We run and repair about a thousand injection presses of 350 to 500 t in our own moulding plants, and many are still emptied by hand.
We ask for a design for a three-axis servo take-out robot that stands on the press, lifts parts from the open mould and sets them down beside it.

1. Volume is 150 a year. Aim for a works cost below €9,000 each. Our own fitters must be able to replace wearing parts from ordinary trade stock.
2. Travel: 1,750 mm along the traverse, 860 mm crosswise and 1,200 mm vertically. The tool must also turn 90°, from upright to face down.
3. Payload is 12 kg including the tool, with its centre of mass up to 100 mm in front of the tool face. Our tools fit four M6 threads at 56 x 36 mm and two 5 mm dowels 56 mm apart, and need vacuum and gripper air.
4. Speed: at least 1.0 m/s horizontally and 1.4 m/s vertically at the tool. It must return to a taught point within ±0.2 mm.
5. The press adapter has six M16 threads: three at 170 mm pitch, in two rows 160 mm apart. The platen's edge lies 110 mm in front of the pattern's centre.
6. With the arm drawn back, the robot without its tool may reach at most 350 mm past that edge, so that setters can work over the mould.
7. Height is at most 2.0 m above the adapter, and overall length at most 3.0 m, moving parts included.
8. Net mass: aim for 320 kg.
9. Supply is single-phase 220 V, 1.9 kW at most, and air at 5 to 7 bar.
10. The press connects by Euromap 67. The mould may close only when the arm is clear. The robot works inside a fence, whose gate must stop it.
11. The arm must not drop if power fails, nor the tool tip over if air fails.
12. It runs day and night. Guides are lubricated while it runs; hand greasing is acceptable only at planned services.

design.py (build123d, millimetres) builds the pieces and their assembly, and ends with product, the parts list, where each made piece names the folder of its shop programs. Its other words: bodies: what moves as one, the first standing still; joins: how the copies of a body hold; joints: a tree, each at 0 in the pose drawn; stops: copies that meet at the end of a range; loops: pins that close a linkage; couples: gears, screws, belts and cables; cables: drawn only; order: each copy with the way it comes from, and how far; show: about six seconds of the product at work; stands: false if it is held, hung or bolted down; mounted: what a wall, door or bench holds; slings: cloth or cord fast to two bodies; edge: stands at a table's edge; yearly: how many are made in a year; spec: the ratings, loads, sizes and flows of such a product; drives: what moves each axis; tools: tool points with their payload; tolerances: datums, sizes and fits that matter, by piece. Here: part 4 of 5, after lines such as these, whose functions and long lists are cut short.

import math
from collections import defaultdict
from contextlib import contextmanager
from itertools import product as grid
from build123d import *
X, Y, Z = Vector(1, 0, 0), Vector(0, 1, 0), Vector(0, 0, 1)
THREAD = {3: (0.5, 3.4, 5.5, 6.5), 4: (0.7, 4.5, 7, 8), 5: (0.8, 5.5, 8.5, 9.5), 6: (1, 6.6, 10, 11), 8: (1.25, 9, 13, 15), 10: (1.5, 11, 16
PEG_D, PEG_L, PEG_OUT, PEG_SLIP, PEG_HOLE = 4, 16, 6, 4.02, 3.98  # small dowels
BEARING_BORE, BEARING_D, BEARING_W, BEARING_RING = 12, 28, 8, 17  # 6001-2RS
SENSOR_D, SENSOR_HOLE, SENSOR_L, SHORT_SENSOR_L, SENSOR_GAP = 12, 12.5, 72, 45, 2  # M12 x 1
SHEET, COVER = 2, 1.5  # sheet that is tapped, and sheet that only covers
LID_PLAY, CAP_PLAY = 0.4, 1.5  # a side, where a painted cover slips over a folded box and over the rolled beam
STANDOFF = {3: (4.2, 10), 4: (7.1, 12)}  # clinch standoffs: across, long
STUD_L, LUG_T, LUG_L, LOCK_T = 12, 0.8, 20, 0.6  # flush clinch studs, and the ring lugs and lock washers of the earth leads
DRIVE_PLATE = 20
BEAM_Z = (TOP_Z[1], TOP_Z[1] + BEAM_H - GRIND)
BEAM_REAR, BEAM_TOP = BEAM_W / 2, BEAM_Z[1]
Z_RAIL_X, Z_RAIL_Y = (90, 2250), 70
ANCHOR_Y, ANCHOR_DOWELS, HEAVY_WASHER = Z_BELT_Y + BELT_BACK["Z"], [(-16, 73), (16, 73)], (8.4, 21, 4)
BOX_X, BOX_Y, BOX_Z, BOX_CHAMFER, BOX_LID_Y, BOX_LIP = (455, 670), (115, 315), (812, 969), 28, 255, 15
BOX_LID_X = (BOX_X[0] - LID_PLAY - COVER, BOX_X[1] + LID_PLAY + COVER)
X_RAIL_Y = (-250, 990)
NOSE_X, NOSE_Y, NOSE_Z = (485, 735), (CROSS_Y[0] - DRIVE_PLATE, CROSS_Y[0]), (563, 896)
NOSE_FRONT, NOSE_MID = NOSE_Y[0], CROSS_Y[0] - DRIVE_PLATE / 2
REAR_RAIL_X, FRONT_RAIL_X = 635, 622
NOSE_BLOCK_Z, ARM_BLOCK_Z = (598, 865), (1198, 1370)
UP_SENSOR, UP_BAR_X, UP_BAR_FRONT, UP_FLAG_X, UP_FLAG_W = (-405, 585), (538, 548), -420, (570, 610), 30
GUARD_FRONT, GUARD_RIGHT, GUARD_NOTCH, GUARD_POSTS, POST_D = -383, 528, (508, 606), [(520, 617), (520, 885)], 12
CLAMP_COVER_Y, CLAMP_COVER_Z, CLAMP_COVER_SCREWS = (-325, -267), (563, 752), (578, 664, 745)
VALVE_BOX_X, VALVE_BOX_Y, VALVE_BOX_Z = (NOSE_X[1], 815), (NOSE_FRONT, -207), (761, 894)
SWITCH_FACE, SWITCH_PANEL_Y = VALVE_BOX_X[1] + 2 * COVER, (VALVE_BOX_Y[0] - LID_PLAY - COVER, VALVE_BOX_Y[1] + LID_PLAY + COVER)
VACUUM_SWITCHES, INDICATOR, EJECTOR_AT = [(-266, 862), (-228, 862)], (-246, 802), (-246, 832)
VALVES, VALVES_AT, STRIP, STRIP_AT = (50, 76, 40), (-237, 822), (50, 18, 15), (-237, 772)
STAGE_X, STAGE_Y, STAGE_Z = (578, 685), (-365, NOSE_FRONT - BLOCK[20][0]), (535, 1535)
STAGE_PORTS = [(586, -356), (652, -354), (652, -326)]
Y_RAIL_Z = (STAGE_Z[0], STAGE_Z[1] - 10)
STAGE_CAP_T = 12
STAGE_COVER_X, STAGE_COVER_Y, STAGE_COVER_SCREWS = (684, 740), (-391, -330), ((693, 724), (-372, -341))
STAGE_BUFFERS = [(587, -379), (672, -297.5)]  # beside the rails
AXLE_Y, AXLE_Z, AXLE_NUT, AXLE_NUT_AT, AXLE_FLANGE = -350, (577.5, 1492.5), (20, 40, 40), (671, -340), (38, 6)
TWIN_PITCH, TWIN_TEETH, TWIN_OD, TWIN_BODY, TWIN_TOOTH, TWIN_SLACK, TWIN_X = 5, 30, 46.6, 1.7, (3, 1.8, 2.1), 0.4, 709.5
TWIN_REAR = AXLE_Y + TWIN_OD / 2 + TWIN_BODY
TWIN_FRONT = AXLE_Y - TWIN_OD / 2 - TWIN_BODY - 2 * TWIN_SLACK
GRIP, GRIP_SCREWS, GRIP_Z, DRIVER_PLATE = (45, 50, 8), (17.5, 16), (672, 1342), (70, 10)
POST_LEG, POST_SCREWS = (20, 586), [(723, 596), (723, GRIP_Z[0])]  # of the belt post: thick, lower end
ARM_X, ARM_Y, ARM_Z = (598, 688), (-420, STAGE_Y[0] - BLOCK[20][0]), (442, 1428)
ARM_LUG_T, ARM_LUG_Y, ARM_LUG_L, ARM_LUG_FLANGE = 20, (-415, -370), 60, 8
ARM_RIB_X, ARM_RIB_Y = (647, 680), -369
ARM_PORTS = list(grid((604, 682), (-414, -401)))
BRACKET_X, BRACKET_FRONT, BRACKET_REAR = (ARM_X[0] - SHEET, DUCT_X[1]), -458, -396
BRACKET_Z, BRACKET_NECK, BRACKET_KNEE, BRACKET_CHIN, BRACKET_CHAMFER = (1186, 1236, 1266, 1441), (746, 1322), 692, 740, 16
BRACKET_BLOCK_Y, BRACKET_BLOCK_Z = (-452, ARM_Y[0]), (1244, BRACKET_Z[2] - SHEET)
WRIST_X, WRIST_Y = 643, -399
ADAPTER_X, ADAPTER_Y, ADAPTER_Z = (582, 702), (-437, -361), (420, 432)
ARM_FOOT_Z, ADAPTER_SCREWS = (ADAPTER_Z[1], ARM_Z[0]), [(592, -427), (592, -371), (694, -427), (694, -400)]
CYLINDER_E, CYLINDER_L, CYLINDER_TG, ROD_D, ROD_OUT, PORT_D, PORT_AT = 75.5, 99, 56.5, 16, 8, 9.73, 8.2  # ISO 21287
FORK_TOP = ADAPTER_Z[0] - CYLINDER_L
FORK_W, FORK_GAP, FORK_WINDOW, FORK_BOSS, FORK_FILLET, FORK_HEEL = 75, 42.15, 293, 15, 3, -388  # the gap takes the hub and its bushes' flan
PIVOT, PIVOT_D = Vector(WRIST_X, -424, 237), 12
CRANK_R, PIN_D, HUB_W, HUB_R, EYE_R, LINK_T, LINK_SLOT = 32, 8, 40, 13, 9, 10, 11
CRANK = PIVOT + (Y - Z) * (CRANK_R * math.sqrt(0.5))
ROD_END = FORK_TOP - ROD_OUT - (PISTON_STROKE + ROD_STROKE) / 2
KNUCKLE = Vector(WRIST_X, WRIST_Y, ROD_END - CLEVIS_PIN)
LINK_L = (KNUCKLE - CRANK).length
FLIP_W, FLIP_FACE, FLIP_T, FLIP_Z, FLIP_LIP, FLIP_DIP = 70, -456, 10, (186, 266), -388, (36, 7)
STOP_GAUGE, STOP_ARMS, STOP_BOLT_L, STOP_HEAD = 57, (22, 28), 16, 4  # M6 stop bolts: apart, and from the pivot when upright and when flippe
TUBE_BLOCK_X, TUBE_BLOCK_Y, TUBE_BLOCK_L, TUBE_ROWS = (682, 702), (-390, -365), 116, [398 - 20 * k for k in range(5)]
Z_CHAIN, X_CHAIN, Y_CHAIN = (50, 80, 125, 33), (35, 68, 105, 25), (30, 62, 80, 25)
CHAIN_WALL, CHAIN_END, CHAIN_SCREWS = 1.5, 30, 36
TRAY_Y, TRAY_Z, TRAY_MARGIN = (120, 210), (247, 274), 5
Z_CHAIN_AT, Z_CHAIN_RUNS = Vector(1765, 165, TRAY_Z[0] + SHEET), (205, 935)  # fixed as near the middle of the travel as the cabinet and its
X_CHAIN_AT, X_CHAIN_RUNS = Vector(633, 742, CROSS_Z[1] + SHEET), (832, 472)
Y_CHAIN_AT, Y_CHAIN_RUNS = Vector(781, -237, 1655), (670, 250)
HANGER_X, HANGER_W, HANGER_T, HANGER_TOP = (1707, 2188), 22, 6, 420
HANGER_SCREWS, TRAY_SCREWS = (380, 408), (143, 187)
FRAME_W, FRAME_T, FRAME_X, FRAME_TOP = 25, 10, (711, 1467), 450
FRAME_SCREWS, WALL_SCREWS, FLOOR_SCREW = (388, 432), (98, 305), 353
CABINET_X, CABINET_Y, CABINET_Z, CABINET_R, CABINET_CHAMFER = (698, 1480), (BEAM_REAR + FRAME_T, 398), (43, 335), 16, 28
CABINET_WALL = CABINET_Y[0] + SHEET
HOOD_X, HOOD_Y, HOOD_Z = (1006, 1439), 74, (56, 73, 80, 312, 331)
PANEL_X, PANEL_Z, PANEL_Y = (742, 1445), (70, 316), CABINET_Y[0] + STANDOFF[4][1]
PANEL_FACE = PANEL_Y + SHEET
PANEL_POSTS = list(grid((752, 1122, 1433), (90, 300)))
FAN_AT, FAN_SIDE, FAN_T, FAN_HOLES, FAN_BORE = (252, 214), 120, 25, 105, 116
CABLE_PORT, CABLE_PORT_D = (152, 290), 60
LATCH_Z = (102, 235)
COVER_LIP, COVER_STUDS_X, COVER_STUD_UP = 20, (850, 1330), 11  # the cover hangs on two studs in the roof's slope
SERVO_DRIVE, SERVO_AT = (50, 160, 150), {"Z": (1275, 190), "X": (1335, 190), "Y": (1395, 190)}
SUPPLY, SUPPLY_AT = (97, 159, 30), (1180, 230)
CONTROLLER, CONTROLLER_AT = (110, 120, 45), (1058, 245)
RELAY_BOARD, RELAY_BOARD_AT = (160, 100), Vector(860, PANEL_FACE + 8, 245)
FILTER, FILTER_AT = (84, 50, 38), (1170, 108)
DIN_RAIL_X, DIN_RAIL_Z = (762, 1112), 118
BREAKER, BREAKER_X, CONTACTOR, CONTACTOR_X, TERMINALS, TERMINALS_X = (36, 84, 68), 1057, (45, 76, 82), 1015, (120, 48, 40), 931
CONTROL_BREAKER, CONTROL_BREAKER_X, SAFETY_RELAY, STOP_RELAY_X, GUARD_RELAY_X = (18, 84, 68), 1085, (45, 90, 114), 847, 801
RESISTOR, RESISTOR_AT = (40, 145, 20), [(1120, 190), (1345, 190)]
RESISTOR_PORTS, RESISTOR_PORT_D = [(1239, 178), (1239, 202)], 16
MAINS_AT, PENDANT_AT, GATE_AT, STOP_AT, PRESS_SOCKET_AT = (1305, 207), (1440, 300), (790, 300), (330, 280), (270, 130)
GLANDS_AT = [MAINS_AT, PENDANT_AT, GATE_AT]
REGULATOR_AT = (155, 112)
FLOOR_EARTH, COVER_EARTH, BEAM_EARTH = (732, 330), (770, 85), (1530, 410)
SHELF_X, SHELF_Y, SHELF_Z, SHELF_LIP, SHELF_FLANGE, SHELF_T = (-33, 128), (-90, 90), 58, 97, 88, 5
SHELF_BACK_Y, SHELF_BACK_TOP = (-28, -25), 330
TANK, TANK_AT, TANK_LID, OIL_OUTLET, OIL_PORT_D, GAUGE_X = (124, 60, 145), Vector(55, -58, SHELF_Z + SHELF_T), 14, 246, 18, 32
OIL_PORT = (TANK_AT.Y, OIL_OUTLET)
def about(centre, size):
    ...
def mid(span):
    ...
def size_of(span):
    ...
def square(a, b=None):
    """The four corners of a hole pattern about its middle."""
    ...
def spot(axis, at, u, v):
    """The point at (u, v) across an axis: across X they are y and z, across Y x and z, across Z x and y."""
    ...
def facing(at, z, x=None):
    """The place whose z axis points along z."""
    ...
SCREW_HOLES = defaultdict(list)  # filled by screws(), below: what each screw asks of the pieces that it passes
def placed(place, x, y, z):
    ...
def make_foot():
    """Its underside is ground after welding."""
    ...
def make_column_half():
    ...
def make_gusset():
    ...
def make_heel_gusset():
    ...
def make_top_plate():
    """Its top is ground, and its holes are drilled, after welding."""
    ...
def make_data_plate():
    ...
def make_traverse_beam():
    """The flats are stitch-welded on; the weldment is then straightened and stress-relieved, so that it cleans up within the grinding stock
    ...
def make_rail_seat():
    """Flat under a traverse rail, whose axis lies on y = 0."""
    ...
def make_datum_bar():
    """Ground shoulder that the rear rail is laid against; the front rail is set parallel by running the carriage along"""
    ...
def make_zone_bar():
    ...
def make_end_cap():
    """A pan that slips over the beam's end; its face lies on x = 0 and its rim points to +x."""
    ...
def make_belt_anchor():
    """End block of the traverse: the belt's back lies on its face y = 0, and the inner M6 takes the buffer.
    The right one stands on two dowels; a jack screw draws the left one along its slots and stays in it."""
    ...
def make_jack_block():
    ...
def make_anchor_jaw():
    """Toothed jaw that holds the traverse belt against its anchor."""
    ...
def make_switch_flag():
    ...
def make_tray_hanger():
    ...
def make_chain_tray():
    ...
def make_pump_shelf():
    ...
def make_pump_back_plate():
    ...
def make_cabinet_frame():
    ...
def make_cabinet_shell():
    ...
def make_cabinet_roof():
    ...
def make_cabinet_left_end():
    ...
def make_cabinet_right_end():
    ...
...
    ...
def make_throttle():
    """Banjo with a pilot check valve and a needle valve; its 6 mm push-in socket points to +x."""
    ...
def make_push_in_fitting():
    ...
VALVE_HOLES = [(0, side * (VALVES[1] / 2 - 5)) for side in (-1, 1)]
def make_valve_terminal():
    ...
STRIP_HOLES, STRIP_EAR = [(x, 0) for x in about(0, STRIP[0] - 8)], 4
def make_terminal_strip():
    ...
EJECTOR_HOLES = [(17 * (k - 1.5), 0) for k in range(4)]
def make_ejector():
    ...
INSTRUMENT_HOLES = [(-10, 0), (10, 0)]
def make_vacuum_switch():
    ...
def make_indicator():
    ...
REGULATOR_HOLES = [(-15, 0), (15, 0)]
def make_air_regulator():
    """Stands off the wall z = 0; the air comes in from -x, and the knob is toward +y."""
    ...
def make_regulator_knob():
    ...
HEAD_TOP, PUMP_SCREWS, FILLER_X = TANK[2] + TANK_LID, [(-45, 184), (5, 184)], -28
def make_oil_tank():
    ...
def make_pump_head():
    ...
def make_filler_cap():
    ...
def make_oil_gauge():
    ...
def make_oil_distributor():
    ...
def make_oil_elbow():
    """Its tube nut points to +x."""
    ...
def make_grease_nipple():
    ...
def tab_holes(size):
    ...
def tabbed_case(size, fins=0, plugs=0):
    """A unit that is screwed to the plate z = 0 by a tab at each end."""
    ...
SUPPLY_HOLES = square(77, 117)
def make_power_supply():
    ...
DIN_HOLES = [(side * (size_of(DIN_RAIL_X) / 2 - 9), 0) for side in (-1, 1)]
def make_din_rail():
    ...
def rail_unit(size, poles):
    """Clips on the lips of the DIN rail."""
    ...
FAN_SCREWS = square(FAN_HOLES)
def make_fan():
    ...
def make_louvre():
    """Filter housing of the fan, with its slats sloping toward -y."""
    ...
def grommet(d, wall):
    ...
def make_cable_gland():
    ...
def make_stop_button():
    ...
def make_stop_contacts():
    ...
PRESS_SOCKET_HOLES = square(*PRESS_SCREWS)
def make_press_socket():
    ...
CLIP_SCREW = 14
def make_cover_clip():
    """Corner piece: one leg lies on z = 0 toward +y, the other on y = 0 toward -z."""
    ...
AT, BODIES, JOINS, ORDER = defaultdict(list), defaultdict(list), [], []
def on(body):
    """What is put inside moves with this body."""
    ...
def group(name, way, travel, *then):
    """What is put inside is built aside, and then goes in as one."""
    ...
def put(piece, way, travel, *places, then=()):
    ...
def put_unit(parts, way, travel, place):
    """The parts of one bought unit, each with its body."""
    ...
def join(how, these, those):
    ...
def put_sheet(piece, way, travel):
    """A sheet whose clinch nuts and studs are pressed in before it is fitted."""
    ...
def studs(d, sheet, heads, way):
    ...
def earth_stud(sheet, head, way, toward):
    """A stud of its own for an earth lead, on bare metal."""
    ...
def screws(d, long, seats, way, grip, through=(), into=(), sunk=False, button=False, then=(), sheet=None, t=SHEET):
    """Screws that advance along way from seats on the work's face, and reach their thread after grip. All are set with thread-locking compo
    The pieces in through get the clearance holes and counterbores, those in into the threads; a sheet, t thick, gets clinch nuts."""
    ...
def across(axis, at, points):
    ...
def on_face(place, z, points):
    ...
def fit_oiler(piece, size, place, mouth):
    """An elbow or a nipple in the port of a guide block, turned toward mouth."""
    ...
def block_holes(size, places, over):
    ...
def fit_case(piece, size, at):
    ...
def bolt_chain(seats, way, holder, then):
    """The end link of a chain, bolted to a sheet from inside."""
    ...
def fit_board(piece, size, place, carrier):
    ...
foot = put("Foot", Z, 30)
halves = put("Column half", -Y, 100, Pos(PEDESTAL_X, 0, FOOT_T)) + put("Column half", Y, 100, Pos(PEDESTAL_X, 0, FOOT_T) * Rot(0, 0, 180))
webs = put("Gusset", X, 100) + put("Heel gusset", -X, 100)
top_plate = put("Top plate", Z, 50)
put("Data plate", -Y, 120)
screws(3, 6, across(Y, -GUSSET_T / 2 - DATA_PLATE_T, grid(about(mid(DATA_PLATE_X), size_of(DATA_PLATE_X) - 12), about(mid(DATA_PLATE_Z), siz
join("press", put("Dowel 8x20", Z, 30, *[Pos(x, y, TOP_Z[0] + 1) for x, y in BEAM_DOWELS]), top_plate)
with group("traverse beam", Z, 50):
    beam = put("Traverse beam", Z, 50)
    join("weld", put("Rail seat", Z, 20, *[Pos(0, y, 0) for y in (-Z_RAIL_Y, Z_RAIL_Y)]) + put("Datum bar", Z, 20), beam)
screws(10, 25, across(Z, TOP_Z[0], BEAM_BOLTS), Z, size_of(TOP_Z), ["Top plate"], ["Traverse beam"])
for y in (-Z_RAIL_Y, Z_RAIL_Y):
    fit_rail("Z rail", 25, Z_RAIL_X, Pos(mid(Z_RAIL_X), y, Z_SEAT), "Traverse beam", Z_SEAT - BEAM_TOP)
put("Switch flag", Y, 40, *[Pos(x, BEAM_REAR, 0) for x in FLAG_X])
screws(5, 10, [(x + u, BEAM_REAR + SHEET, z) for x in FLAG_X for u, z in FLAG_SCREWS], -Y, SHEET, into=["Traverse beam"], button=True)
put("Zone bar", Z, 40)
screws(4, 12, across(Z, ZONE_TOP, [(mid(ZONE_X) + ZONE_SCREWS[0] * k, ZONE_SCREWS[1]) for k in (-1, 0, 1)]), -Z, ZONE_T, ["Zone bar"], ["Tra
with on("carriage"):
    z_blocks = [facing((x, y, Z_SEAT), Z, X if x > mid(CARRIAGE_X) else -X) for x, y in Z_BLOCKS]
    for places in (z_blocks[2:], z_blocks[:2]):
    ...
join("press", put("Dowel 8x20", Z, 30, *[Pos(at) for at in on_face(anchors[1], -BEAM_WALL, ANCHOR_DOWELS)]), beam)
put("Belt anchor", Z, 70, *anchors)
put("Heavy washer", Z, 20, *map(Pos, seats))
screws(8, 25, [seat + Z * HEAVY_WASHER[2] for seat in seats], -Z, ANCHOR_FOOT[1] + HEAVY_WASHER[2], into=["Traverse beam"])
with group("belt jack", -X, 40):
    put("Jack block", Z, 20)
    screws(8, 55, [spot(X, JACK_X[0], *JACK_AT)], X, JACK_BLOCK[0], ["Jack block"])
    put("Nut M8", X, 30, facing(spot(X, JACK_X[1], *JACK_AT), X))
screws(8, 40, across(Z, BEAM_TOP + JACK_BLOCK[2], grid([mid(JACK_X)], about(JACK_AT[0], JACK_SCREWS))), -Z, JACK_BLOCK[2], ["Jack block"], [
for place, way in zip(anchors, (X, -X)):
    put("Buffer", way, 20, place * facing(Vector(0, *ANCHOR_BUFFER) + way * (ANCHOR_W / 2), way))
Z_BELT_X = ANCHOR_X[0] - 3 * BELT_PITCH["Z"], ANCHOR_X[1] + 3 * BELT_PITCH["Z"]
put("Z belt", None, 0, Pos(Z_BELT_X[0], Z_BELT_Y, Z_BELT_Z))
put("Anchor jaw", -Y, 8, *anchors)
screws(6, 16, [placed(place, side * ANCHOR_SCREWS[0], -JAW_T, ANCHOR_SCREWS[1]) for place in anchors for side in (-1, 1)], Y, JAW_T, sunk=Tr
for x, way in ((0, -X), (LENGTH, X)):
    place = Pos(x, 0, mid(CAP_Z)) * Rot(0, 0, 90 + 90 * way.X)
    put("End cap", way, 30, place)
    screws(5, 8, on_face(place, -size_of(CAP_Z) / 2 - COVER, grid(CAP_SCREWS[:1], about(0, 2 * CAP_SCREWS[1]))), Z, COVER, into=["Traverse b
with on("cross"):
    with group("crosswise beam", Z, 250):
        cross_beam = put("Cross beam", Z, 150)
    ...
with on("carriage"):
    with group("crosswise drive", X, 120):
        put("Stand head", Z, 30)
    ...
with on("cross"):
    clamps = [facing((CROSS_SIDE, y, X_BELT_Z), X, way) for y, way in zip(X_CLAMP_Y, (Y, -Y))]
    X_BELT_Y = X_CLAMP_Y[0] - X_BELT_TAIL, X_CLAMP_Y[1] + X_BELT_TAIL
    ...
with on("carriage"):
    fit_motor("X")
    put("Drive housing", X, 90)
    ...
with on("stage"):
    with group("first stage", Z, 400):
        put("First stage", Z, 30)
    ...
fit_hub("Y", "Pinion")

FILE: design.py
with on("arm"):
    arm_blocks = [facing((FRONT_RAIL_X, STAGE_Y[0], z), -Y, Z) for z in ARM_BLOCK_Z]
    for k, place in enumerate(arm_blocks):
        with group(f"arm block {k + 1}", Z, 400):
            put("Y block", Z, 20, place)
            fit_oiler("Grease nipple", 20, place, -X)
with on("stage"):
    for end, way in zip(STAGE_Z, (-Z, Z)):
        outside = end + way.Z * STAGE_CAP_T
        with group(f"cap at {end}", way, 40):
            put("Stage cap", Z, 20, Pos(0, 0, min(end, outside)))
            put("Buffer", -way, 20, *[facing(at, -way) for at in across(Z, end, STAGE_BUFFERS if way.Z < 0 else STAGE_BUFFERS[1:])])
        screws(6, 30, across(Z, outside, STAGE_PORTS), -way, STAGE_CAP_T, into=["First stage"])
        screws(6, 35, [(AXLE_NUT_AT[0], AXLE_Y, outside)], -way, STAGE_CAP_T)
    put("Doubling belt", None, 0)
GRIP_HOLES = square(2 * GRIP_SCREWS[0], 2 * GRIP_SCREWS[1])
with on("cross"):
    place = facing((TWIN_X, TWIN_REAR, GRIP_Z[0]), Y)
    put("Belt post", X, 60)
    screws(8, 30, across(Y, NOSE_Y[1], POST_SCREWS), -Y, DRIVE_PLATE, ["Nose plate"], ["Belt post"], then=[X * 60])
    put("Belt grip", -Y, 8, place)
    screws(4, 55, on_face(place, -GRIP[2], GRIP_HOLES), Y, GRIP[2] + NOSE_FRONT - TWIN_REAR, ["Belt post"], ["Nose plate"])
with on("arm"):
    with group("second stage", -Y, 60):
        put("Second stage", -Y, 60)
        put("Arm lug", -X, 20)
        screws(6, 20, across(X, ARM_X[0] - ARM_LUG_FLANGE, grid([mid(ARM_Y)], about(mid(ARM_LUG_Z), 36))), X, ARM_LUG_FLANGE, ["Arm lug"], ["Second stage"], button=True)
        put("Arm flag", Y, 30)
        screws(4, 8, across(Y, ARM_Y[1] + SHEET, grid([UP_FLAG_X[1] - 6], about(UP_SENSOR[1], 16))), -Y, SHEET, ["Arm flag"], ["Second stage"], button=True)
    screws(5, 25, block_holes(20, arm_blocks, size_of(ARM_Y)), Y, size_of(ARM_Y), ["Second stage"], sunk=True)
    place, reach = facing((TWIN_X, TWIN_FRONT, GRIP_Z[1]), -Y), TWIN_X + GRIP[0] / 2
    put("Belt driver", X, 70)
    screws(5, 60, across(X, reach, grid([TWIN_FRONT - DRIVER_PLATE[1] / 2], about(GRIP_Z[1], 56))), -X, reach - ARM_RIB_X[1], ["Belt driver"], ["Second stage"])
    put("Belt grip", Y, 8, place)
    screws(4, 16, on_face(place, -GRIP[2], GRIP_HOLES), -Y, GRIP[2], into=["Belt driver"])
with on("stage"):
    put("Stage cover", X, 70)
    ends = about(mid(STAGE_Z), size_of(STAGE_Z) + STAGE_CAP_T)
    screws(4, 8, across(Y, STAGE_COVER_Y[0], grid(STAGE_COVER_SCREWS[0], ends)), Y, COVER, ["Stage cover"], button=True)
    screws(4, 8, across(X, STAGE_COVER_X[1], grid(STAGE_COVER_SCREWS[1], ends)), -X, COVER, ["Stage cover"], button=True)
with on("cross"):
    put("Gear guard", -X, 60)
    screws(4, 8, across(X, NOSE_X[0] - COVER, grid([NOSE_MID], (590, 730, 870))), X, COVER, ["Gear guard"], ["Nose plate"], button=True)
    screws(5, 10, across(Y, GUARD_FRONT, GUARD_POSTS), Y, COVER, ["Gear guard"], button=True)
    put("Clamp cover", X, 30)
    screws(4, 8, across(X, NOSE_X[1] + COVER, grid([NOSE_MID], CLAMP_COVER_SCREWS)), -X, COVER, ["Clamp cover"], ["Nose plate"], button=True)

    # ------------------------------------------------------------ valve box
    with group("valve box", X, 100):
        valve_box, valve_top, duct = put_sheet("Valve box", X, 20), put("Valve box top", Z, 20), put("Duct", Z, 20)
        join("weld", valve_top, valve_box + duct)
        place = facing(spot(X, VALVE_BOX_X[0] + SHEET, *VALVES_AT), X)
        put("Valve terminal", X, 90, place)
        screws(4, 25, on_face(place, 18, VALVE_HOLES), -X, 18, sheet="Valve box")
        place = facing(spot(X, VALVE_BOX_X[0] + SHEET, *STRIP_AT), X)
        put("Terminal strip", X, 90, place)
        screws(3, 10, on_face(place, STRIP_EAR, STRIP_HOLES), -X, STRIP_EAR, button=True, sheet="Valve box")
    screws(5, 12, across(X, VALVE_BOX_X[0] + SHEET, grid([NOSE_MID], about(mid(VALVE_BOX_Z), 96))), -X, SHEET, ["Valve box"], ["Nose plate"], button=True)
    with group("switch panel", X, 60):
        put("Switch panel", X, 30)
        for piece, spots in (("Vacuum switch", VACUUM_SWITCHES), ("Indicator", [INDICATOR])):
            places = [facing(at, X) for at in across(X, SWITCH_FACE, spots)]
            put(piece, X, 30, *places)
            screws(3, 6, [seat for place in places for seat in on_face(place, -COVER, INSTRUMENT_HOLES)], X, COVER, ["Switch panel"], button=True)
        place = facing(spot(X, SWITCH_FACE - COVER, *EJECTOR_AT), -X)
        put("Ejector", -X, 30, place)
        screws(3, 6, on_face(place, -COVER, EJECTOR_HOLES), -X, COVER, ["Switch panel"], button=True)
    for y, way in zip(SWITCH_PANEL_Y, (Y, -Y)):
        screws(3, 6, across(Y, y, grid([SWITCH_FACE - 8.5], about(mid(VALVE_BOX_Z), 110))), way, COVER + LID_PLAY, ["Switch panel"], button=True, sheet="Valve box")

# ---------------------------------------------------------------- wrist
with on("arm"):
    put("Bracket block", -Y, 40)
    screws(5, 35, across(Y, BRACKET_BLOCK_Y[0], grid(about(mid(ARM_X), 74), [mid(BRACKET_BLOCK_Z)])), Y, size_of(BRACKET_BLOCK_Y), ["Bracket block"], ["Second stage"], sunk=True)
    put("Chain bracket", -Y, 80)
    screws(5, 12, across(Z, BRACKET_Z[2], grid(about(mid(ARM_X), 54), [mid(BRACKET_BLOCK_Y)])), -Z, SHEET, ["Chain bracket"], ["Bracket block"], button=True)
    screws(5, 10, across(X, BRACKET_X[0], grid([mid(ARM_Y)], about(mid(BRACKET_Z[1:3]), 12))), X, SHEET, ["Chain bracket"], ["Second stage"], button=True)
    put("Arm foot", -Z, 30)
    screws(5, 20, across(Z, ARM_FOOT_Z[0], ARM_PORTS), Z, size_of(ARM_FOOT_Z), ["Arm foot"], ["Second stage"], sunk=True)
    with group("wrist", -Z, 60):
        cylinder = Pos(WRIST_X, WRIST_Y, FORK_TOP)
        put_unit([("Cylinder body", None), ("Cylinder rod", "rod")], Z, 30, cylinder)
        with on("rod"):
            with group("crosshead", -Z, 30):
                clevis = put("Clevis", -Z, 30, Pos(WRIST_X, WRIST_Y, ROD_END))
                join("press", put("Guide ring", Z, 30, facing((WRIST_X, WRIST_Y, ROD_END), -Z)), clevis)
        with on("link"):
            place = facing(KNUCKLE, X, CRANK - KNUCKLE)
            with group("link", -Z, 30):
                link = put("Wrist link", X, 20, place)
                join("press", put("Link bush", X, 20, *[place * Pos(u, 0, -LINK_T / 2) for u in (0, LINK_L)]), link)
        with on("rod"):
            join("press", put("Dowel 8x20", X, 30, facing(KNUCKLE - X * 10, X)), clevis)
        put("Wrist fork", -Z, 130)
        for k, at in enumerate(UPRIGHT_STOPS):
            with group(f"stop bolt {k + 1}", -Y, 20):
                put("Stop bolt", -Y, 20, facing((at.X, FLIP_FACE + FLIP_T + STOP_HEAD, at.Z), -Y))
                put("Lock nut M6", Y, 20, facing(at, -Y))
        put("Wrist adapter", Z, 30)
        screws(6, 120, on_face(cylinder, CYLINDER_L + size_of(ADAPTER_Z), CYLINDER_HOLES), -Z, CYLINDER_L + size_of(ADAPTER_Z), ["Wrist adapter"], ["Wrist fork"], sunk=True)
        with on("flip"):
            with group("flip", -Y, 70):
                flip = put("Flip bracket", -Y, 20)
                for way in (X, -X):
                    join("press", put("Pivot bush", way, 30, facing(PIVOT + way * (HUB_W / 2), way)), flip)
                put("Stop bolt", Z, 20, *map(Pos, across(Z, PIVOT.Z - (FORK_HEEL - PIVOT.Y) - STOP_HEAD, FLIPPED_STOPS)))
                put("Lock nut M6", -Z, 20, *[facing(at, -Z) for at in across(Z, FLIP_Z[0], FLIPPED_STOPS)])
            join("press", put("Dowel 8x40", X, 60, facing(CRANK - X * (HUB_W / 2), X)), flip)
        place = facing(PIVOT + X * (FORK_W / 2), -X)
        put("Pivot pin", X, 80, place)
        join("snap", put("E-clip", Y, 20, *[place * Pos(0, 0, z) * Rot(0, 0, 180) for z in PIN_CLIPS]), ["Pivot pin-1"])
        put("Set screw", -Z, 20, facing((*PIN_LOCK, PIVOT.Z - PIN_SHANK / 2 - SET_SCREW_L), -Z))
        put("Tube block", -Z, 30)
        screws(4, 16, across(Z, ADAPTER_Z[1], grid([mid(TUBE_BLOCK_X)], about(mid(TUBE_BLOCK_Y), 13))), -Z, size_of(ADAPTER_Z), ["Wrist adapter"], ["Tube block"], sunk=True)
    screws(6, 20, across(Z, ADAPTER_Z[0], ADAPTER_SCREWS), Z, size_of(ADAPTER_Z), ["Wrist adapter"], ["Arm foot"])
    for y, way in zip(TUBE_BLOCK_Y, (-Y, Y)):
        put("Push-in fitting", way, 20, *[facing((mid(TUBE_BLOCK_X), y, z), way) for z in TUBE_ROWS])
    put("Throttle", Y, 20, *[cylinder * facing(at, Y) for at in CYLINDER_PORTS])
    put("Reed switch", -X, 20, *[cylinder * facing(at, -X, Y * way) for at, way in zip(REED_SWITCHES, (-1, 1))])
    screws(3, 10, [placed(cylinder, x - 5, y, z) for x, y, z in REED_SWITCHES], X, 5, button=True)

# ---------------------------------------------------------------- cabinet
SLOPE = (Y + Z).normalized()
COVER_STUDS = [Vector(x, CABINET_Y[1] - COVER_STUD_UP, CABINET_Z[1] - CABINET_CHAMFER + COVER_STUD_UP) for x in COVER_STUDS_X]
SCREW_HOLES["Cabinet cover"] += [(at, SLOPE, [(THREAD[5][1] / 2, depth) for depth in (0, STUD_L)]) for at in COVER_STUDS]
put("Cabinet frame", Y, 60, *[Pos(x, 0, 0) for x in FRAME_X])
screws(8, 20, across(Y, CABINET_Y[0], grid(FRAME_X, FRAME_SCREWS)), -Y, FRAME_T, into=["Traverse beam"])
with group("cabinet", Y, 400):
    shell = put_sheet("Cabinet shell", Z, 20)
    earth_stud("Cabinet shell", spot(Z, CABINET_Z[0], *FLOOR_EARTH), Z, -Y)
    walls = put_sheet("Cabinet left end", -X, 20) + put_sheet("Cabinet right end", X, 20)
    roof = put_sheet("Cabinet roof", Z, 40)
    studs(4, "Cabinet roof", [at - SLOPE * SHEET for at in COVER_STUDS], SLOPE)
    join("weld", walls, shell + roof)
    join("weld", shell, roof)
    join("press", put("Standoff M4", -Y, 20, *[facing(at, Y) for at in across(Y, CABINET_Y[0], PANEL_POSTS)]), shell)
    for at in across(Y, CABINET_Y[0], RESISTOR_AT):
        place = facing(at, -Y, Z)
        put("Braking resistor", -Y, 30, place)
        screws(4, 8, on_face(place, 2, tab_holes(RESISTOR)), Y, 2, button=True, sheet="Cabinet shell")
    put("Resistor grommet", -Y, 20, *[facing(at, -Y) for at in across(Y, CABINET_WALL, RESISTOR_PORTS)])
    put("Resistor hood", -Y, 50)
    screws(4, 6, across(Y, CABINET_Y[0] - COVER, grid([mid(HOOD_X) + 200 * k for k in (-1, 0, 1)], (HOOD_Z[0] + 9, HOOD_Z[4] - 8))), Y, COVER, ["Resistor hood"], button=True, sheet="Cabinet shell")
    left, right = CABINET_X[0] - SHEET, CABINET_X[1] + SHEET
    put("Louvre", X, 30, facing(spot(X, right, *FAN_AT), X))
    place = facing(spot(X, CABINET_X[1], *FAN_AT), -X)
    put("Fan", -X, 40, place)
    screws(4, 35, on_face(place, FAN_T, FAN_SCREWS), X, FAN_T + SHEET, ["Cabinet right end"])
    place = facing(spot(X, right, *REGULATOR_AT), X)
    put("Air regulator", X, 30, place)
    put("Regulator knob", Z, 20, place)
    screws(5, 10, on_face(place, -SHEET, REGULATOR_HOLES), X, SHEET, ["Cabinet right end"], button=True)
    put("Grommet", X, 20, facing(spot(X, CABINET_X[1], *CABLE_PORT), X))
    put("Cable gland", -Z, 20, *[facing(at, -Z) for at in across(Z, CABINET_Z[0], GLANDS_AT)])
    put("Gland nut", Z, 20, *[Pos(at) for at in across(Z, CABINET_Z[0] + SHEET, GLANDS_AT)])
    put("Stop button", -X, 30, facing(spot(X, left, *STOP_AT), -X))
    put("Stop contacts", X, 30, facing(spot(X, CABINET_X[0], *STOP_AT), X))
    place = facing(spot(X, left, *PRESS_SOCKET_AT), -X)
    put("Press socket", -X, 30, place)
    screws(4, 10, on_face(place, 4, PRESS_SOCKET_HOLES), X, 4, button=True, sheet="Cabinet left end")
screws(6, 10, across(Y, CABINET_WALL, grid(FRAME_X, WALL_SCREWS)), -Y, SHEET, ["Cabinet shell"], button=True)
screws(6, 10, across(Z, CABINET_Z[0] + SHEET, grid(FRAME_X, [FLOOR_SCREW])), -Z, SHEET, ["Cabinet shell"], button=True)
with group("switchgear", Y, 40, -Z * 14, Y * 260):
    mounting_plate = put_sheet("Mounting plate", Y, 20)
    put("Resistor grommet", Y, 20, *[facing(at, Y) for at in across(Y, PANEL_Y, RESISTOR_PORTS)])
    fit_board("Relay board", RELAY_BOARD, facing(RELAY_BOARD_AT, Y), mounting_plate)
    place = facing(spot(Y, PANEL_FACE, *SUPPLY_AT), Y)
    put("Power supply", Y, 40, place)
    screws(3, 6, on_face(place, -SHEET, SUPPLY_HOLES), Y, SHEET, ["Mounting plate"], button=True)
    place = facing((mid(DIN_RAIL_X), PANEL_FACE, DIN_RAIL_Z), Y)
    din_rail = put("DIN rail", Y, 20, place)
    screws(4, 6, on_face(place, 1, DIN_HOLES), -Y, 1, button=True, sheet="Mounting plate")
    for piece, x in (("Breaker", BREAKER_X), ("Control breaker", CONTROL_BREAKER_X), ("Contactor", CONTACTOR_X), ("Terminal row", TERMINALS_X), ("Safety relay", STOP_RELAY_X), ("Safety relay", GUARD_RELAY_X)):
        join("snap", put(piece, Y, 30, facing((x, PANEL_FACE, DIN_RAIL_Z), Y)), din_rail)
    fit_case("Controller", CONTROLLER, CONTROLLER_AT)
    fit_case("Mains filter", FILTER, FILTER_AT)
    for at in SERVO_AT.values():
        fit_case("Servo drive", SERVO_DRIVE, at)
screws(4, 8, across(Y, PANEL_FACE, PANEL_POSTS), -Y, SHEET, ["Mounting plate"], button=True)
put_sheet("Cabinet cover", SLOPE, 30)
earth_stud("Cabinet cover", spot(Y, CABINET_Y[1] + SHEET, *COVER_EARTH), -Y, X)

for piece, lift in (("Toothed washer", 0), ("Earth lug", LOCK_T)):
    put(piece, Y, 20, facing(spot(Y, BEAM_REAR + lift, *BEAM_EARTH), Y, -Z))
screws(5, 10, [spot(Y, BEAM_REAR + LOCK_T + LUG_T, *BEAM_EARTH)], -Y, LOCK_T + LUG_T, into=["Traverse beam"], button=True)
for x, way, end in ((left, -X, "Cabinet left end"), (right, X, "Cabinet right end")):
    places = [facing((x, CABINET_Y[1] + SHEET, z), way, Z * way.X) for z in LATCH_Z]
    put("Cover clip", way, 40, *places)
    screws(4, 10, [placed(place, 0, CLIP_SCREW, 5) for place in places], -way, 5, button=True, sheet=end)
    screws(4, 10, [placed(place, 0, -5, -CLIP_SCREW) for place in places], -Y, 5, button=True, sheet="Cabinet cover")

# ---------------------------------------------------------------- lubricator
with group("pump shelf", -Y, 200):
    join("weld", put("Pump shelf", Z, 20), put_sheet("Pump back plate", -Y, 80))
screws(8, 16, across(Z, BEAM_Z[0] - SHELF_T, grid([SHELF_FLANGE + 14], about(0, 130))), Z, SHELF_T, ["Pump shelf"], ["Traverse beam"])
put("Oil line grommet", X, 20, facing(spot(X, SHELF_X[1] - SHELF_T, *OIL_PORT), X))
put_unit([(piece, None) for piece in ("Oil tank", "Pump head", "Filler cap", "Oil gauge")], -Y, 80, Pos(TANK_AT))
screws(6, 12, [TANK_AT + (u, TANK[1] / 2 - 3, v) for u, v in PUMP_SCREWS], Y, 3, button=True, sheet="Pump back plate", t=size_of(SHELF_BACK_Y))

# ---------------------------------------------------------------- cable chains
put("Tray hanger", Y, 40, *[Pos(x, 0, 0) for x in HANGER_X])
screws(6, 12, across(Y, BEAM_REAR + HANGER_T, grid(HANGER_X, HANGER_SCREWS)), -Y, HANGER_T, into=["Traverse beam"])
put_sheet("Chain tray", Z, 40)
studs(4, "Chain tray", across(Z, TRAY_Z[0] + SHEET, grid(HANGER_X, TRAY_SCREWS)), -Z)
put("Nut M4", -Z, 20, *[facing(at, -Z) for at in across(Z, TRAY_Z[0] - HANGER_T, grid(HANGER_X, TRAY_SCREWS))])
CHAIN_AT = {"Z": Pos(Z_CHAIN_AT), "X": facing(X_CHAIN_AT, Z, Y), "Y": facing(Y_CHAIN_AT, -Y, Z)}
put("Z chain", None, 0, CHAIN_AT["Z"])
bolt_chain(on_face(CHAIN_AT["Z"], CHAIN_WALL, chain_holes(Z_CHAIN_RUNS, 0)), -Z, "Chain tray", [-X * 40, Y * 100])
with on("carriage"):
    bolt_chain(on_face(CHAIN_AT["Z"], Z_CHAIN_TOP - Z_CHAIN_AT.Z - CHAIN_WALL, chain_holes(Z_CHAIN_RUNS, 1)), Z, "Chain driver", [-Z * 45, Y * 300])
    put("X chain", None, 0, CHAIN_AT["X"])
    seats = on_face(CHAIN_AT["X"], X_CHAIN_TOP - X_CHAIN_AT.Z + SHEET, chain_holes(X_CHAIN_RUNS, 1))
    screws(5, 10, seats, -Z, SHEET, ["Box back"], button=True)
    put("Nut M5", -Z, 10, *[facing(seat - Z * (SHEET + CHAIN_WALL), -Z) for seat in seats], then=[-Y * 200])
    put("Box lid", Z, 170)
    for x, way in zip(BOX_LID_X, (X, -X)):
        screws(4, 6, across(X, x, [(BOX_Y[0] + 7.5, BOX_Z[0] + 18), (BOX_LID_Y - 20, BOX_Z[1] - 7)]), way, COVER + LID_PLAY, ["Box lid"], button=True, sheet="Box body")
with on("cross"):
    screws(5, 10, on_face(CHAIN_AT["X"], CHAIN_WALL, chain_holes(X_CHAIN_RUNS, 0)), -Z, CHAIN_WALL + SHEET, ["Chain trough"], ["Cross beam"], button=True)
    put("Y chain", None, 0, CHAIN_AT["Y"])
for k, (body, holder) in enumerate((("cross", "Duct"), ("arm", "Chain bracket"))):
    with on(body):
        seats = [placed(CHAIN_AT["Y"], u, -Y_CHAIN[1] / 2 - SHEET, v) for u, v in cheek_holes(Y_CHAIN, Y_CHAIN_RUNS, k)]
        screws(4, 8, seats, -X, SHEET, [holder], button=True)
        put("Nut M4", -X, 20, *[facing(seat - X * (SHEET + CHAIN_WALL), -X) for seat in seats], then=[-Z * 45, Y * 60])


if __name__ == "__main__":
    assembly = Compound(children=[
        *[place * part for part in [make_foot()] for place in AT["Foot"]],  # Foot
        *[place * part for part in [make_column_half()] for place in AT["Column half"]],  # Column half
        *[place * part for part in [make_gusset()] for place in AT["Gusset"]],  # Gusset
        *[place * part for part in [make_heel_gusset()] for place in AT["Heel gusset"]],  # Heel gusset
        *[place * part for part in [make_top_plate()] for place in AT["Top plate"]],  # Top plate
        *[place * part for part in [make_data_plate()] for place in AT["Data plate"]],  # Data plate
        *[place * part for part in [dowel(8, 20)] for place in AT["Dowel 8x20"]],  # Dowel 8x20
        *[place * part for part in [make_traverse_beam()] for place in AT["Traverse beam"]],  # Traverse beam
        *[place * part for part in [make_rail_seat()] for place in AT["Rail seat"]],  # Rail seat
        *[place * part for part in [make_datum_bar()] for place in AT["Datum bar"]],  # Datum bar
        *[place * part for part in [make_zone_bar()] for place in AT["Zone bar"]],  # Zone bar
        *[place * part for part in [profile_rail(25, Z_RAIL_X)] for place in AT["Z rail"]],  # Z rail
        *[place * part for part in [make_switch_flag()] for place in AT["Switch flag"]],  # Switch flag
        *[place * part for part in [guide_block(25, "Z block")] for place in AT["Z block"]],  # Z block
        *[place * part for part in [make_oil_elbow()] for place in AT["Oil elbow"]],  # Oil elbow
        *[place * part for part in [make_carriage_plate()] for place in AT["Carriage plate"]],  # Carriage plate
        *[place * part for part in [dowel(PEG_D, PEG_L)] for place in AT["Dowel 4x16"]],  # Dowel 4x16
        *[place * part for part in [make_cable_gutter()] for place in AT["Cable gutter"]],  # Cable gutter
        *[place * part for part in [reducer_housing("Z")] for place in AT["Z reducer housing"]],  # Z reducer housing
        *[place * part for part in [make_reducer_output()] for place in AT["Z reducer output"]],  # Z reducer output
        *[place * part for part in [reducer_input("Z")] for place in AT["Z reducer input"]],  # Z reducer input
        *[place * part for part in [make_key()] for place in AT["Key"]],  # Key
        *[place * part for part in [drive_pulley("Z")] for place in AT["Z pulley"]],  # Z pulley
        *[place * part for part in [ring(6.4, 25, 1.5)] for place in AT["End washer"]],  # End washer
        *[place * part for part in [belt_idler("Z")] for place in AT["Z idler"]],  # Z idler
        *[place * part for part in [belt_idler("X")] for place in AT["X idler"]],  # X idler
        *[place * part for part in [ring(BEARING_RING + 0.2, BEARING_D, BEARING_W)] for place in AT["Bearing outer ring"]],  # Bearing outer ring
        *[place * part for part in [ring(BEARING_BORE, BEARING_RING + 0.1, BEARING_W)] for place in AT["Bearing inner ring"]],  # Bearing inner ring
        *[place * part for part in [make_axle_spacer()] for place in AT["Axle spacer"]],  # Axle spacer
        *[place * part for part in [make_axle()] for place in AT["Axle"]],  # Axle
        *[place * part for part in [proximity_switch(SENSOR_L)] for place in AT["Proximity switch"]],  # Proximity switch
        *[place * part for part in [nut(SENSOR_D, 18, 6)] for place in AT["Switch nut"]],  # Switch nut
        *[place * part for part in [make_riser()] for place in AT["Riser"]],  # Riser
        *[place * part for part in [guide_block(20, "X block")] for place in AT["X block"]],  # X block
        *[place * part for part in [make_oil_distributor()] for place in AT["Oil distributor"]],  # Oil distributor
        *[place * part for part in [make_chain_driver()] for place in AT["Chain driver"]],  # Chain driver
        *[place * part for part in [make_stand_base()] for place in AT["Stand base"]],  # Stand base
        *[place * part for part in [motor_case("Z")] for place in AT["Z motor"]],  # Z motor
        *[place * part for part in [motor_rotor("Z")] for place in AT["Z motor rotor"]],  # Z motor rotor
        *[place * part for part in [make_neck_plug()] for place in AT["Neck plug"]],  # Neck plug
        *[place * part for part in [make_belt_anchor()] for place in AT["Belt anchor"]],  # Belt anchor
        *[place * part for part in [ring(*HEAVY_WASHER)] for place in AT["Heavy washer"]],  # Heavy washer
        *[place * part for part in [make_jack_block()] for place in AT["Jack block"]],  # Jack block
        *[place * part for part in [nut(8, 13, 6.8)] for place in AT["Nut M8"]],  # Nut M8
        *[place * part for part in [make_buffer()] for place in AT["Buffer"]],  # Buffer
        *[place * part for part in [open_belt("Z", Z_BELT_X)] for place in AT["Z belt"]],  # Z belt
        *[place * part for part in [belt_loop("Z")] for place in AT["Z belt loop"]],  # Z belt loop
        *[place * part for part in [make_anchor_jaw()] for place in AT["Anchor jaw"]],  # Anchor jaw
        *[place * part for part in [make_end_cap()] for place in AT["End cap"]],  # End cap
        *[place * part for part in [make_cross_beam()] for place in AT["Cross beam"]],  # Cross beam
        *[place * part for part in [profile_rail(20, X_RAIL_Y)] for place in AT["X rail"]],  # X rail
        *[place * part for part in [make_switch_dog()] for place in AT["Switch dog"]],  # Switch dog
        *[place * part for part in [make_tension_block()] for place in AT["Tension block"]],  # Tension block
        *[place * part for part in [make_tail_cover()] for place in AT["Tail cover"]],  # Tail cover
        *[place * part for part in [make_chain_trough()] for place in AT["Chain trough"]],  # Chain trough
        *[place * part for part in [make_stop_block()] for place in AT["Stop block"]],  # Stop block
        *[place * part for part in [make_nose_plate()] for place in AT["Nose plate"]],  # Nose plate
        *[place * part for part in [make_nose_lug()] for place in AT["Nose lug"]],  # Nose lug
        *[place * part for part in [make_switch_bar()] for place in AT["Switch bar"]],  # Switch bar
        *[place * part for part in [proximity_switch(SHORT_SENSOR_L)] for place in AT["Arm-up switch"]],  # Arm-up switch
        *[place * part for part in [guide_block(20, "Y block")] for place in AT["Y block"]],  # Y block
        *[place * part for part in [reducer_housing("Y")] for place in AT["Y reducer housing"]],  # Y reducer housing
        *[place * part for part in [make_reducer_output()] for place in AT["Y reducer output"]],  # Y reducer output
        *[place * part for part in [reducer_input("Y")] for place in AT["Y reducer input"]],  # Y reducer input
        *[place * part for part in [make_guard_post()] for place in AT["Guard post"]],  # Guard post
        *[place * part for part in [motor_case("Y")] for place in AT["Y motor"]],  # Y motor
        *[place * part for part in [motor_rotor("Y")] for place in AT["Y motor rotor"]],  # Y motor rotor
        *[place * part for part in [make_stand_head()] for place in AT["Stand head"]],  # Stand head
        *[place * part for part in [reducer_housing("X")] for place in AT["X reducer housing"]],  # X reducer housing
        *[place * part for part in [make_reducer_output()] for place in AT["X reducer output"]],  # X reducer output
        *[place * part for part in [reducer_input("X")] for place in AT["X reducer input"]],  # X reducer input
        *[place * part for part in [drive_pulley("X")] for place in AT["X pulley"]],  # X pulley
        *[place * part for part in [make_stand_wall()] for place in AT["Stand wall"]],  # Stand wall
        *[place * part for part in [belt_loop("X")] for place in AT["X belt loop"]],  # X belt loop
        *[place * part for part in [make_belt_clamp()] for place in AT["Belt clamp"]],  # Belt clamp
        *[place * part for part in [open_belt("X", X_BELT_Y)] for place in AT["X belt"]],  # X belt
        *[place * part for part in [make_clamp_lid()] for place in AT["Clamp lid"]],  # Clamp lid
        *[place * part for part in [motor_case("X")] for place in AT["X motor"]],  # X motor
        *[place * part for part in [motor_rotor("X")] for place in AT["X motor rotor"]],  # X motor rotor
        *[place * part for part in [make_drive_housing()] for place in AT["Drive housing"]],  # Drive housing
        *[place * part for part in [make_mast_foot()] for place in AT["Mast foot"]],  # Mast foot
        *[place * part for part in [make_mast()] for place in AT["Mast"]],  # Mast
        *[place * part for part in [make_box_body()] for place in AT["Box body"]],  # Box body
        *[place * part for part in [make_box_back()] for place in AT["Box back"]],  # Box back
        *[place * part for part in [make_chain_horn()] for place in AT["Chain horn"]],  # Chain horn
        *[place * part for part in [ring(3, *STANDOFF[3])] for place in AT["Standoff M3"]],  # Standoff M3
        *[place * part for part in [make_io_board()] for place in AT["IO board"]],  # IO board
        *[place * part for part in [make_box_lid()] for place in AT["Box lid"]],  # Box lid
        *[place * part for part in [clinch_nut(4)] for place in AT["Clinch nut M4"]],  # Clinch nut M4
        *[place * part for part in [make_first_stage()] for place in AT["First stage"]],  # First stage
        *[place * part for part in [profile_rail(20, Y_RAIL_Z)] for place in AT["Y rail"]],  # Y rail
        *[place * part for part in [make_rack()] for place in AT["Rack"]],  # Rack
        *[place * part for part in [make_axle_nut()] for place in AT["Axle nut"]],  # Axle nut
        *[place * part for part in [make_axle_stand()] for place in AT["Axle stand"]],  # Axle stand
        *[place * part for part in [make_grease_nipple()] for place in AT["Grease nipple"]],  # Grease nipple
        *[place * part for part in [make_doubling_pulley()] for place in AT["Doubling pulley"]],  # Doubling pulley
        *[place * part for part in [make_pinion()] for place in AT["Pinion"]],  # Pinion
        *[place * part for part in [make_stage_cap()] for place in AT["Stage cap"]],  # Stage cap
        *[place * part for part in [make_doubling_belt()] for place in AT["Doubling belt"]],  # Doubling belt
        *[place * part for part in [make_belt_post()] for place in AT["Belt post"]],  # Belt post
        *[place * part for part in [make_belt_grip()] for place in AT["Belt grip"]],  # Belt grip
        *[place * part for part in [make_second_stage()] for place in AT["Second stage"]],  # Second stage
        *[place * part for part in [make_arm_lug()] for place in AT["Arm lug"]],  # Arm lug
        *[place * part for part in [make_arm_flag()] for place in AT["Arm flag"]],  # Arm flag
        *[place * part for part in [make_arm_foot()] for place in AT["Arm foot"]],  # Arm foot
        *[place * part for part in [make_belt_driver()] for place in AT["Belt driver"]],  # Belt driver
        *[place * part for part in [make_stage_cover()] for place in AT["Stage cover"]],  # Stage cover
        *[place * part for part in [make_gear_guard()] for place in AT["Gear guard"]],  # Gear guard
        *[place * part for part in [make_clamp_cover()] for place in AT["Clamp cover"]],  # Clamp cover
        *[place * part for part in [make_valve_box()] for place in AT["Valve box"]],  # Valve box
        *[place * part for part in [make_valve_box_top()] for place in AT["Valve box top"]],  # Valve box top
        *[place * part for part in [make_duct()] for place in AT["Duct"]],  # Duct
        *[place * part for part in [make_valve_terminal()] for place in AT["Valve terminal"]],  # Valve terminal
        *[place * part for part in [make_terminal_strip()] for place in AT["Terminal strip"]],  # Terminal strip
        *[place * part for part in [make_switch_panel()] for place in AT["Switch panel"]],  # Switch panel
        *[place * part for part in [make_vacuum_switch()] for place in AT["Vacuum switch"]],  # Vacuum switch
        *[place * part for part in [make_indicator()] for place in AT["Indicator"]],  # Indicator
        *[place * part for part in [make_ejector()] for place in AT["Ejector"]],  # Ejector
        *[place * part for part in [clinch_nut(3)] for place in AT["Clinch nut M3"]],  # Clinch nut M3
        *[place * part for part in [make_bracket_block()] for place in AT["Bracket block"]],  # Bracket block
        *[place * part for part in [make_chain_bracket()] for place in AT["Chain bracket"]],  # Chain bracket
        *[place * part for part in [make_cylinder_body()] for place in AT["Cylinder body"]],  # Cylinder body
        *[place * part for part in [make_cylinder_rod()] for place in AT["Cylinder rod"]],  # Cylinder rod
        *[place * part for part in [make_clevis()] for place in AT["Clevis"]],  # Clevis
        *[place * part for part in [make_guide_ring()] for place in AT["Guide ring"]],  # Guide ring
        *[place * part for part in [make_wrist_link()] for place in AT["Wrist link"]],  # Wrist link
        *[place * part for part in [ring(PIN_D + 0.04, PIN_D + 2, LINK_T)] for place in AT["Link bush"]],  # Link bush
        *[place * part for part in [make_wrist_fork()] for place in AT["Wrist fork"]],  # Wrist fork
        *[place * part for part in [make_stop_bolt()] for place in AT["Stop bolt"]],  # Stop bolt
        *[place * part for part in [nut(6, 10, 3.2)] for place in AT["Lock nut M6"]],  # Lock nut M6
        *[place * part for part in [make_set_screw()] for place in AT["Set screw"]],  # Set screw
        *[place * part for part in [make_wrist_adapter()] for place in AT["Wrist adapter"]],  # Wrist adapter
        *[place * part for part in [make_flip_bracket()] for place in AT["Flip bracket"]],  # Flip bracket
        *[place * part for part in [make_pivot_bush()] for place in AT["Pivot bush"]],  # Pivot bush
        *[place * part for part in [dowel(8, 40)] for place in AT["Dowel 8x40"]],  # Dowel 8x40
        *[place * part for part in [make_pivot_pin()] for place in AT["Pivot pin"]],  # Pivot pin
        *[place * part for part in [make_e_clip()] for place in AT["E-clip"]],  # E-clip
        *[place * part for part in [make_tube_block()] for place in AT["Tube block"]],  # Tube block
        *[place * part for part in [make_push_in_fitting()] for place in AT["Push-in fitting"]],  # Push-in fitting
        *[place * part for part in [make_throttle()] for place in AT["Throttle"]],  # Throttle
        *[place * part for part in [make_reed_switch()] for place in AT["Reed switch"]],  # Reed switch
        *[place * part for part in [make_cabinet_frame()] for place in AT["Cabinet frame"]],  # Cabinet frame
        *[place * part for part in [make_cabinet_shell()] for place in AT["Cabinet shell"]],  # Cabinet shell
        *[place * part for part in [clinch_stud(5)] for place in AT["Stud M5"]],  # Stud M5
        *[place * part for part in [ring(5.3, 10, LOCK_T)] for place in AT["Toothed washer"]],  # Toothed washer
        *[place * part for part in [make_earth_lug()] for place in AT["Earth lug"]],  # Earth lug
        *[place * part for part in [nut(5, 8, 4.7)] for place in AT["Nut M5"]],  # Nut M5
        *[place * part for part in [make_cabinet_left_end()] for place in AT["Cabinet left end"]],  # Cabinet left end
        *[place * part for part in [make_cabinet_right_end()] for place in AT["Cabinet right end"]],  # Cabinet right end
        *[place * part for part in [make_cabinet_roof()] for place in AT["Cabinet roof"]],  # Cabinet roof
        *[place * part for part in [ring(4, *STANDOFF[4])] for place in AT["Standoff M4"]],  # Standoff M4
        *[place * part for part in [tabbed_case(RESISTOR)] for place in AT["Braking resistor"]],  # Braking resistor
        *[place * part for part in [grommet(RESISTOR_PORT_D, SHEET)] for place in AT["Resistor grommet"]],  # Resistor grommet
        *[place * part for part in [make_resistor_hood()] for place in AT["Resistor hood"]],  # Resistor hood
        *[place * part for part in [make_louvre()] for place in AT["Louvre"]],  # Louvre
        *[place * part for part in [make_fan()] for place in AT["Fan"]],  # Fan
        *[place * part for part in [make_air_regulator()] for place in AT["Air regulator"]],  # Air regulator
        *[place * part for part in [make_regulator_knob()] for place in AT["Regulator knob"]],  # Regulator knob
        *[place * part for part in [grommet(CABLE_PORT_D, SHEET)] for place in AT["Grommet"]],  # Grommet
        *[place * part for part in [make_cable_gland()] for place in AT["Cable gland"]],  # Cable gland
        *[place * part for part in [nut(20, 24, 6)] for place in AT["Gland nut"]],  # Gland nut
        *[place * part for part in [make_stop_button()] for place in AT["Stop button"]],  # Stop button
        *[place * part for part in [make_stop_contacts()] for place in AT["Stop contacts"]],  # Stop contacts
        *[place * part for part in [make_press_socket()] for place in AT["Press socket"]],  # Press socket
        *[place * part for part in [make_mounting_plate()] for place in AT["Mounting plate"]],  # Mounting plate
        *[place * part for part in [make_relay_board()] for place in AT["Relay board"]],  # Relay board
        *[place * part for part in [make_power_supply()] for place in AT["Power supply"]],  # Power supply
        *[place * part for part in [make_din_rail()] for place in AT["DIN rail"]],  # DIN rail
        *[place * part for part in [rail_unit(BREAKER, 2)] for place in AT["Breaker"]],  # Breaker
        *[place * part for part in [rail_unit(CONTROL_BREAKER, 2)] for place in AT["Control breaker"]],  # Control breaker
        *[place * part for part in [rail_unit(SAFETY_RELAY, 8)] for place in AT["Safety relay"]],  # Safety relay
        *[place * part for part in [rail_unit(CONTACTOR, 4)] for place in AT["Contactor"]],  # Contactor
        *[place * part for part in [rail_unit(TERMINALS, 20)] for place in AT["Terminal row"]],  # Terminal row
        *[place * part for part in [tabbed_case(CONTROLLER, plugs=4)] for place in AT["Controller"]],  # Controller
        *[place * part for part in [tabbed_case(FILTER)] for place in AT["Mains filter"]],  # Mains filter
        *[place * part for part in [tabbed_case(SERVO_DRIVE, fins=12, plugs=4)] for place in AT["Servo drive"]],  # Servo drive
        *[place * part for part in [make_cabinet_cover()] for place in AT["Cabinet cover"]],  # Cabinet cover
        *[place * part for part in [make_cover_clip()] for place in AT["Cover clip"]],  # Cover clip
        *[place * part for part in [make_pump_shelf()] for place in AT["Pump shelf"]],  # Pump shelf
        *[place * part for part in [make_pump_back_plate()] for place in AT["Pump back plate"]],  # Pump back plate
        *[place * part for part in [grommet(OIL_PORT_D, SHELF_T)] for place in AT["Oil line grommet"]],  # Oil line grommet
        *[place * part for part in [make_oil_tank()] for place in AT["Oil tank"]],  # Oil tank
        *[place * part for part in [make_pump_head()] for place in AT["Pump head"]],  # Pump head
        *[place * part for part in [make_filler_cap()] for place in AT["Filler cap"]],  # Filler cap
        *[place * part for part in [make_oil_gauge()] for place in AT["Oil gauge"]],  # Oil gauge
        *[place * part for part in [clinch_nut(6)] for place in AT["Clinch nut M6"]],  # Clinch nut M6
        *[place * part for part in [make_tray_hanger()] for place in AT["Tray hanger"]],  # Tray hanger

        *[place * part for part in [make_chain_tray()] for place in AT["Chain tray"]],  # Chain tray
        *[place * part for part in [clinch_stud(4)] for place in AT["Stud M4"]],  # Stud M4
        *[place * part for part in [nut(4, 7, 3.2)] for place in AT["Nut M4"]],  # Nut M4
        *[place * part for part in [cable_chain(Z_CHAIN, Z_CHAIN_RUNS, 0.92)] for place in AT["Z chain"]],  # Z chain
        *[place * part for part in [cable_chain(X_CHAIN, X_CHAIN_RUNS, 0.6)] for place in AT["X chain"]],  # X chain
        *[place * part for part in [cable_chain(Y_CHAIN, Y_CHAIN_RUNS, 0.6)] for place in AT["Y chain"]],  # Y chain
        *[place * part for part in [cap_screw(4, 10)] for place in AT["Screw M4x10"]],  # Screw M4x10
        *[place * part for part in [cap_screw(4, 16)] for place in AT["Screw M4x16"]],  # Screw M4x16
        *[place * part for part in [cap_screw(4, 20)] for place in AT["Screw M4x20"]],  # Screw M4x20
        *[place * part for part in [cap_screw(4, 25)] for place in AT["Screw M4x25"]],  # Screw M4x25
        *[place * part for part in [cap_screw(4, 35)] for place in AT["Screw M4x35"]],  # Screw M4x35
        *[place * part for part in [cap_screw(4, 55)] for place in AT["Screw M4x55"]],  # Screw M4x55
        *[place * part for part in [cap_screw(5, 12)] for place in AT["Screw M5x12"]],  # Screw M5x12
        *[place * part for part in [cap_screw(5, 16)] for place in AT["Screw M5x16"]],  # Screw M5x16
        *[place * part for part in [cap_screw(5, 20)] for place in AT["Screw M5x20"]],  # Screw M5x20
        *[place * part for part in [cap_screw(5, 25)] for place in AT["Screw M5x25"]],  # Screw M5x25
        *[place * part for part in [cap_screw(5, 30)] for place in AT["Screw M5x30"]],  # Screw M5x30
        *[place * part for part in [cap_screw(5, 35)] for place in AT["Screw M5x35"]],  # Screw M5x35
        *[place * part for part in [cap_screw(5, 50)] for place in AT["Screw M5x50"]],  # Screw M5x50
        *[place * part for part in [cap_screw(5, 60)] for place in AT["Screw M5x60"]],  # Screw M5x60
        *[place * part for part in [cap_screw(6, 12)] for place in AT["Screw M6x12"]],  # Screw M6x12
        *[place * part for part in [cap_screw(6, 16)] for place in AT["Screw M6x16"]],  # Screw M6x16
        *[place * part for part in [cap_screw(6, 20)] for place in AT["Screw M6x20"]],  # Screw M6x20
        *[place * part for part in [cap_screw(6, 25)] for place in AT["Screw M6x25"]],  # Screw M6x25
        *[place * part for part in [cap_screw(6, 30)] for place in AT["Screw M6x30"]],  # Screw M6x30
        *[place * part for part in [cap_screw(6, 35)] for place in AT["Screw M6x35"]],  # Screw M6x35
        *[place * part for part in [cap_screw(6, 120)] for place in AT["Screw M6x120"]],  # Screw M6x120
        *[place * part for part in [cap_screw(8, 16)] for place in AT["Screw M8x16"]],  # Screw M8x16
        *[place * part for part in [cap_screw(8, 20)] for place in AT["Screw M8x20"]],  # Screw M8x20
        *[place * part for part in [cap_screw(8, 25)] for place in AT["Screw M8x25"]],  # Screw M8x25
        *[place * part for part in [cap_screw(8, 30)] for place in AT["Screw M8x30"]],  # Screw M8x30
        *[place * part for part in [cap_screw(8, 40)] for place in AT["Screw M8x40"]],  # Screw M8x40
        *[place * part for part in [cap_screw(8, 55)] for place in AT["Screw M8x55"]],  # Screw M8x55
        *[place * part for part in [cap_screw(10, 25)] for place in AT["Screw M10x25"]],  # Screw M10x25
        *[place * part for part in [button_screw(3, 6)] for place in AT["Button screw M3x6"]],  # Button screw M3x6
        *[place * part for part in [button_screw(3, 10)] for place in AT["Button screw M3x10"]],  # Button screw M3x10
        *[place * part for part in [button_screw(4, 6)] for place in AT["Button screw M4x6"]],  # Button screw M4x6
        *[place * part for part in [button_screw(4, 8)] for place in AT["Button screw M4x8"]],  # Button screw M4x8
        *[place * part for part in [button_screw(4, 10)] for place in AT["Button screw M4x10"]],  # Button screw M4x10
        *[place * part for part in [button_screw(4, 12)] for place in AT["Button screw M4x12"]],  # Button screw M4x12
        *[place * part for part in [button_screw(5, 8)] for place in AT["Button screw M5x8"]],  # Button screw M5x8
        *[place * part for part in [button_screw(5, 10)] for place in AT["Button screw M5x10"]],  # Button screw M5x10
        *[place * part for part in [button_screw(5, 12)] for place in AT["Button screw M5x12"]],  # Button screw M5x12
        *[place * part for part in [button_screw(6, 10)] for place in AT["Button screw M6x10"]],  # Button screw M6x10
        *[place * part for part in [button_screw(6, 12)] for place in AT["Button screw M6x12"]],  # Button screw M6x12
        *[place * part for part in [button_screw(6, 16)] for place in AT["Button screw M6x16"]],  # Button screw M6x16
        *[place * part for part in [button_screw(6, 20)] for place in AT["Button screw M6x20"]],  # Button screw M6x20
    ])

# ================================================================ product
WHITE, BLUE, BLACK, ZINC, SATIN, BLACK_ANODISED, BLUED = "#e6e7e3 paint", "#0b3fb0 paint", "#161616 paint", "zinc steel", "aluminium", "#1b1b1d anodised", "blackened steel"
STEEL, THIN_STEEL, ALUMINIUM, EXTRUDED = "mild steel S235", "steel DC01", "aluminium 6061-T6", "aluminium 6063-T6"
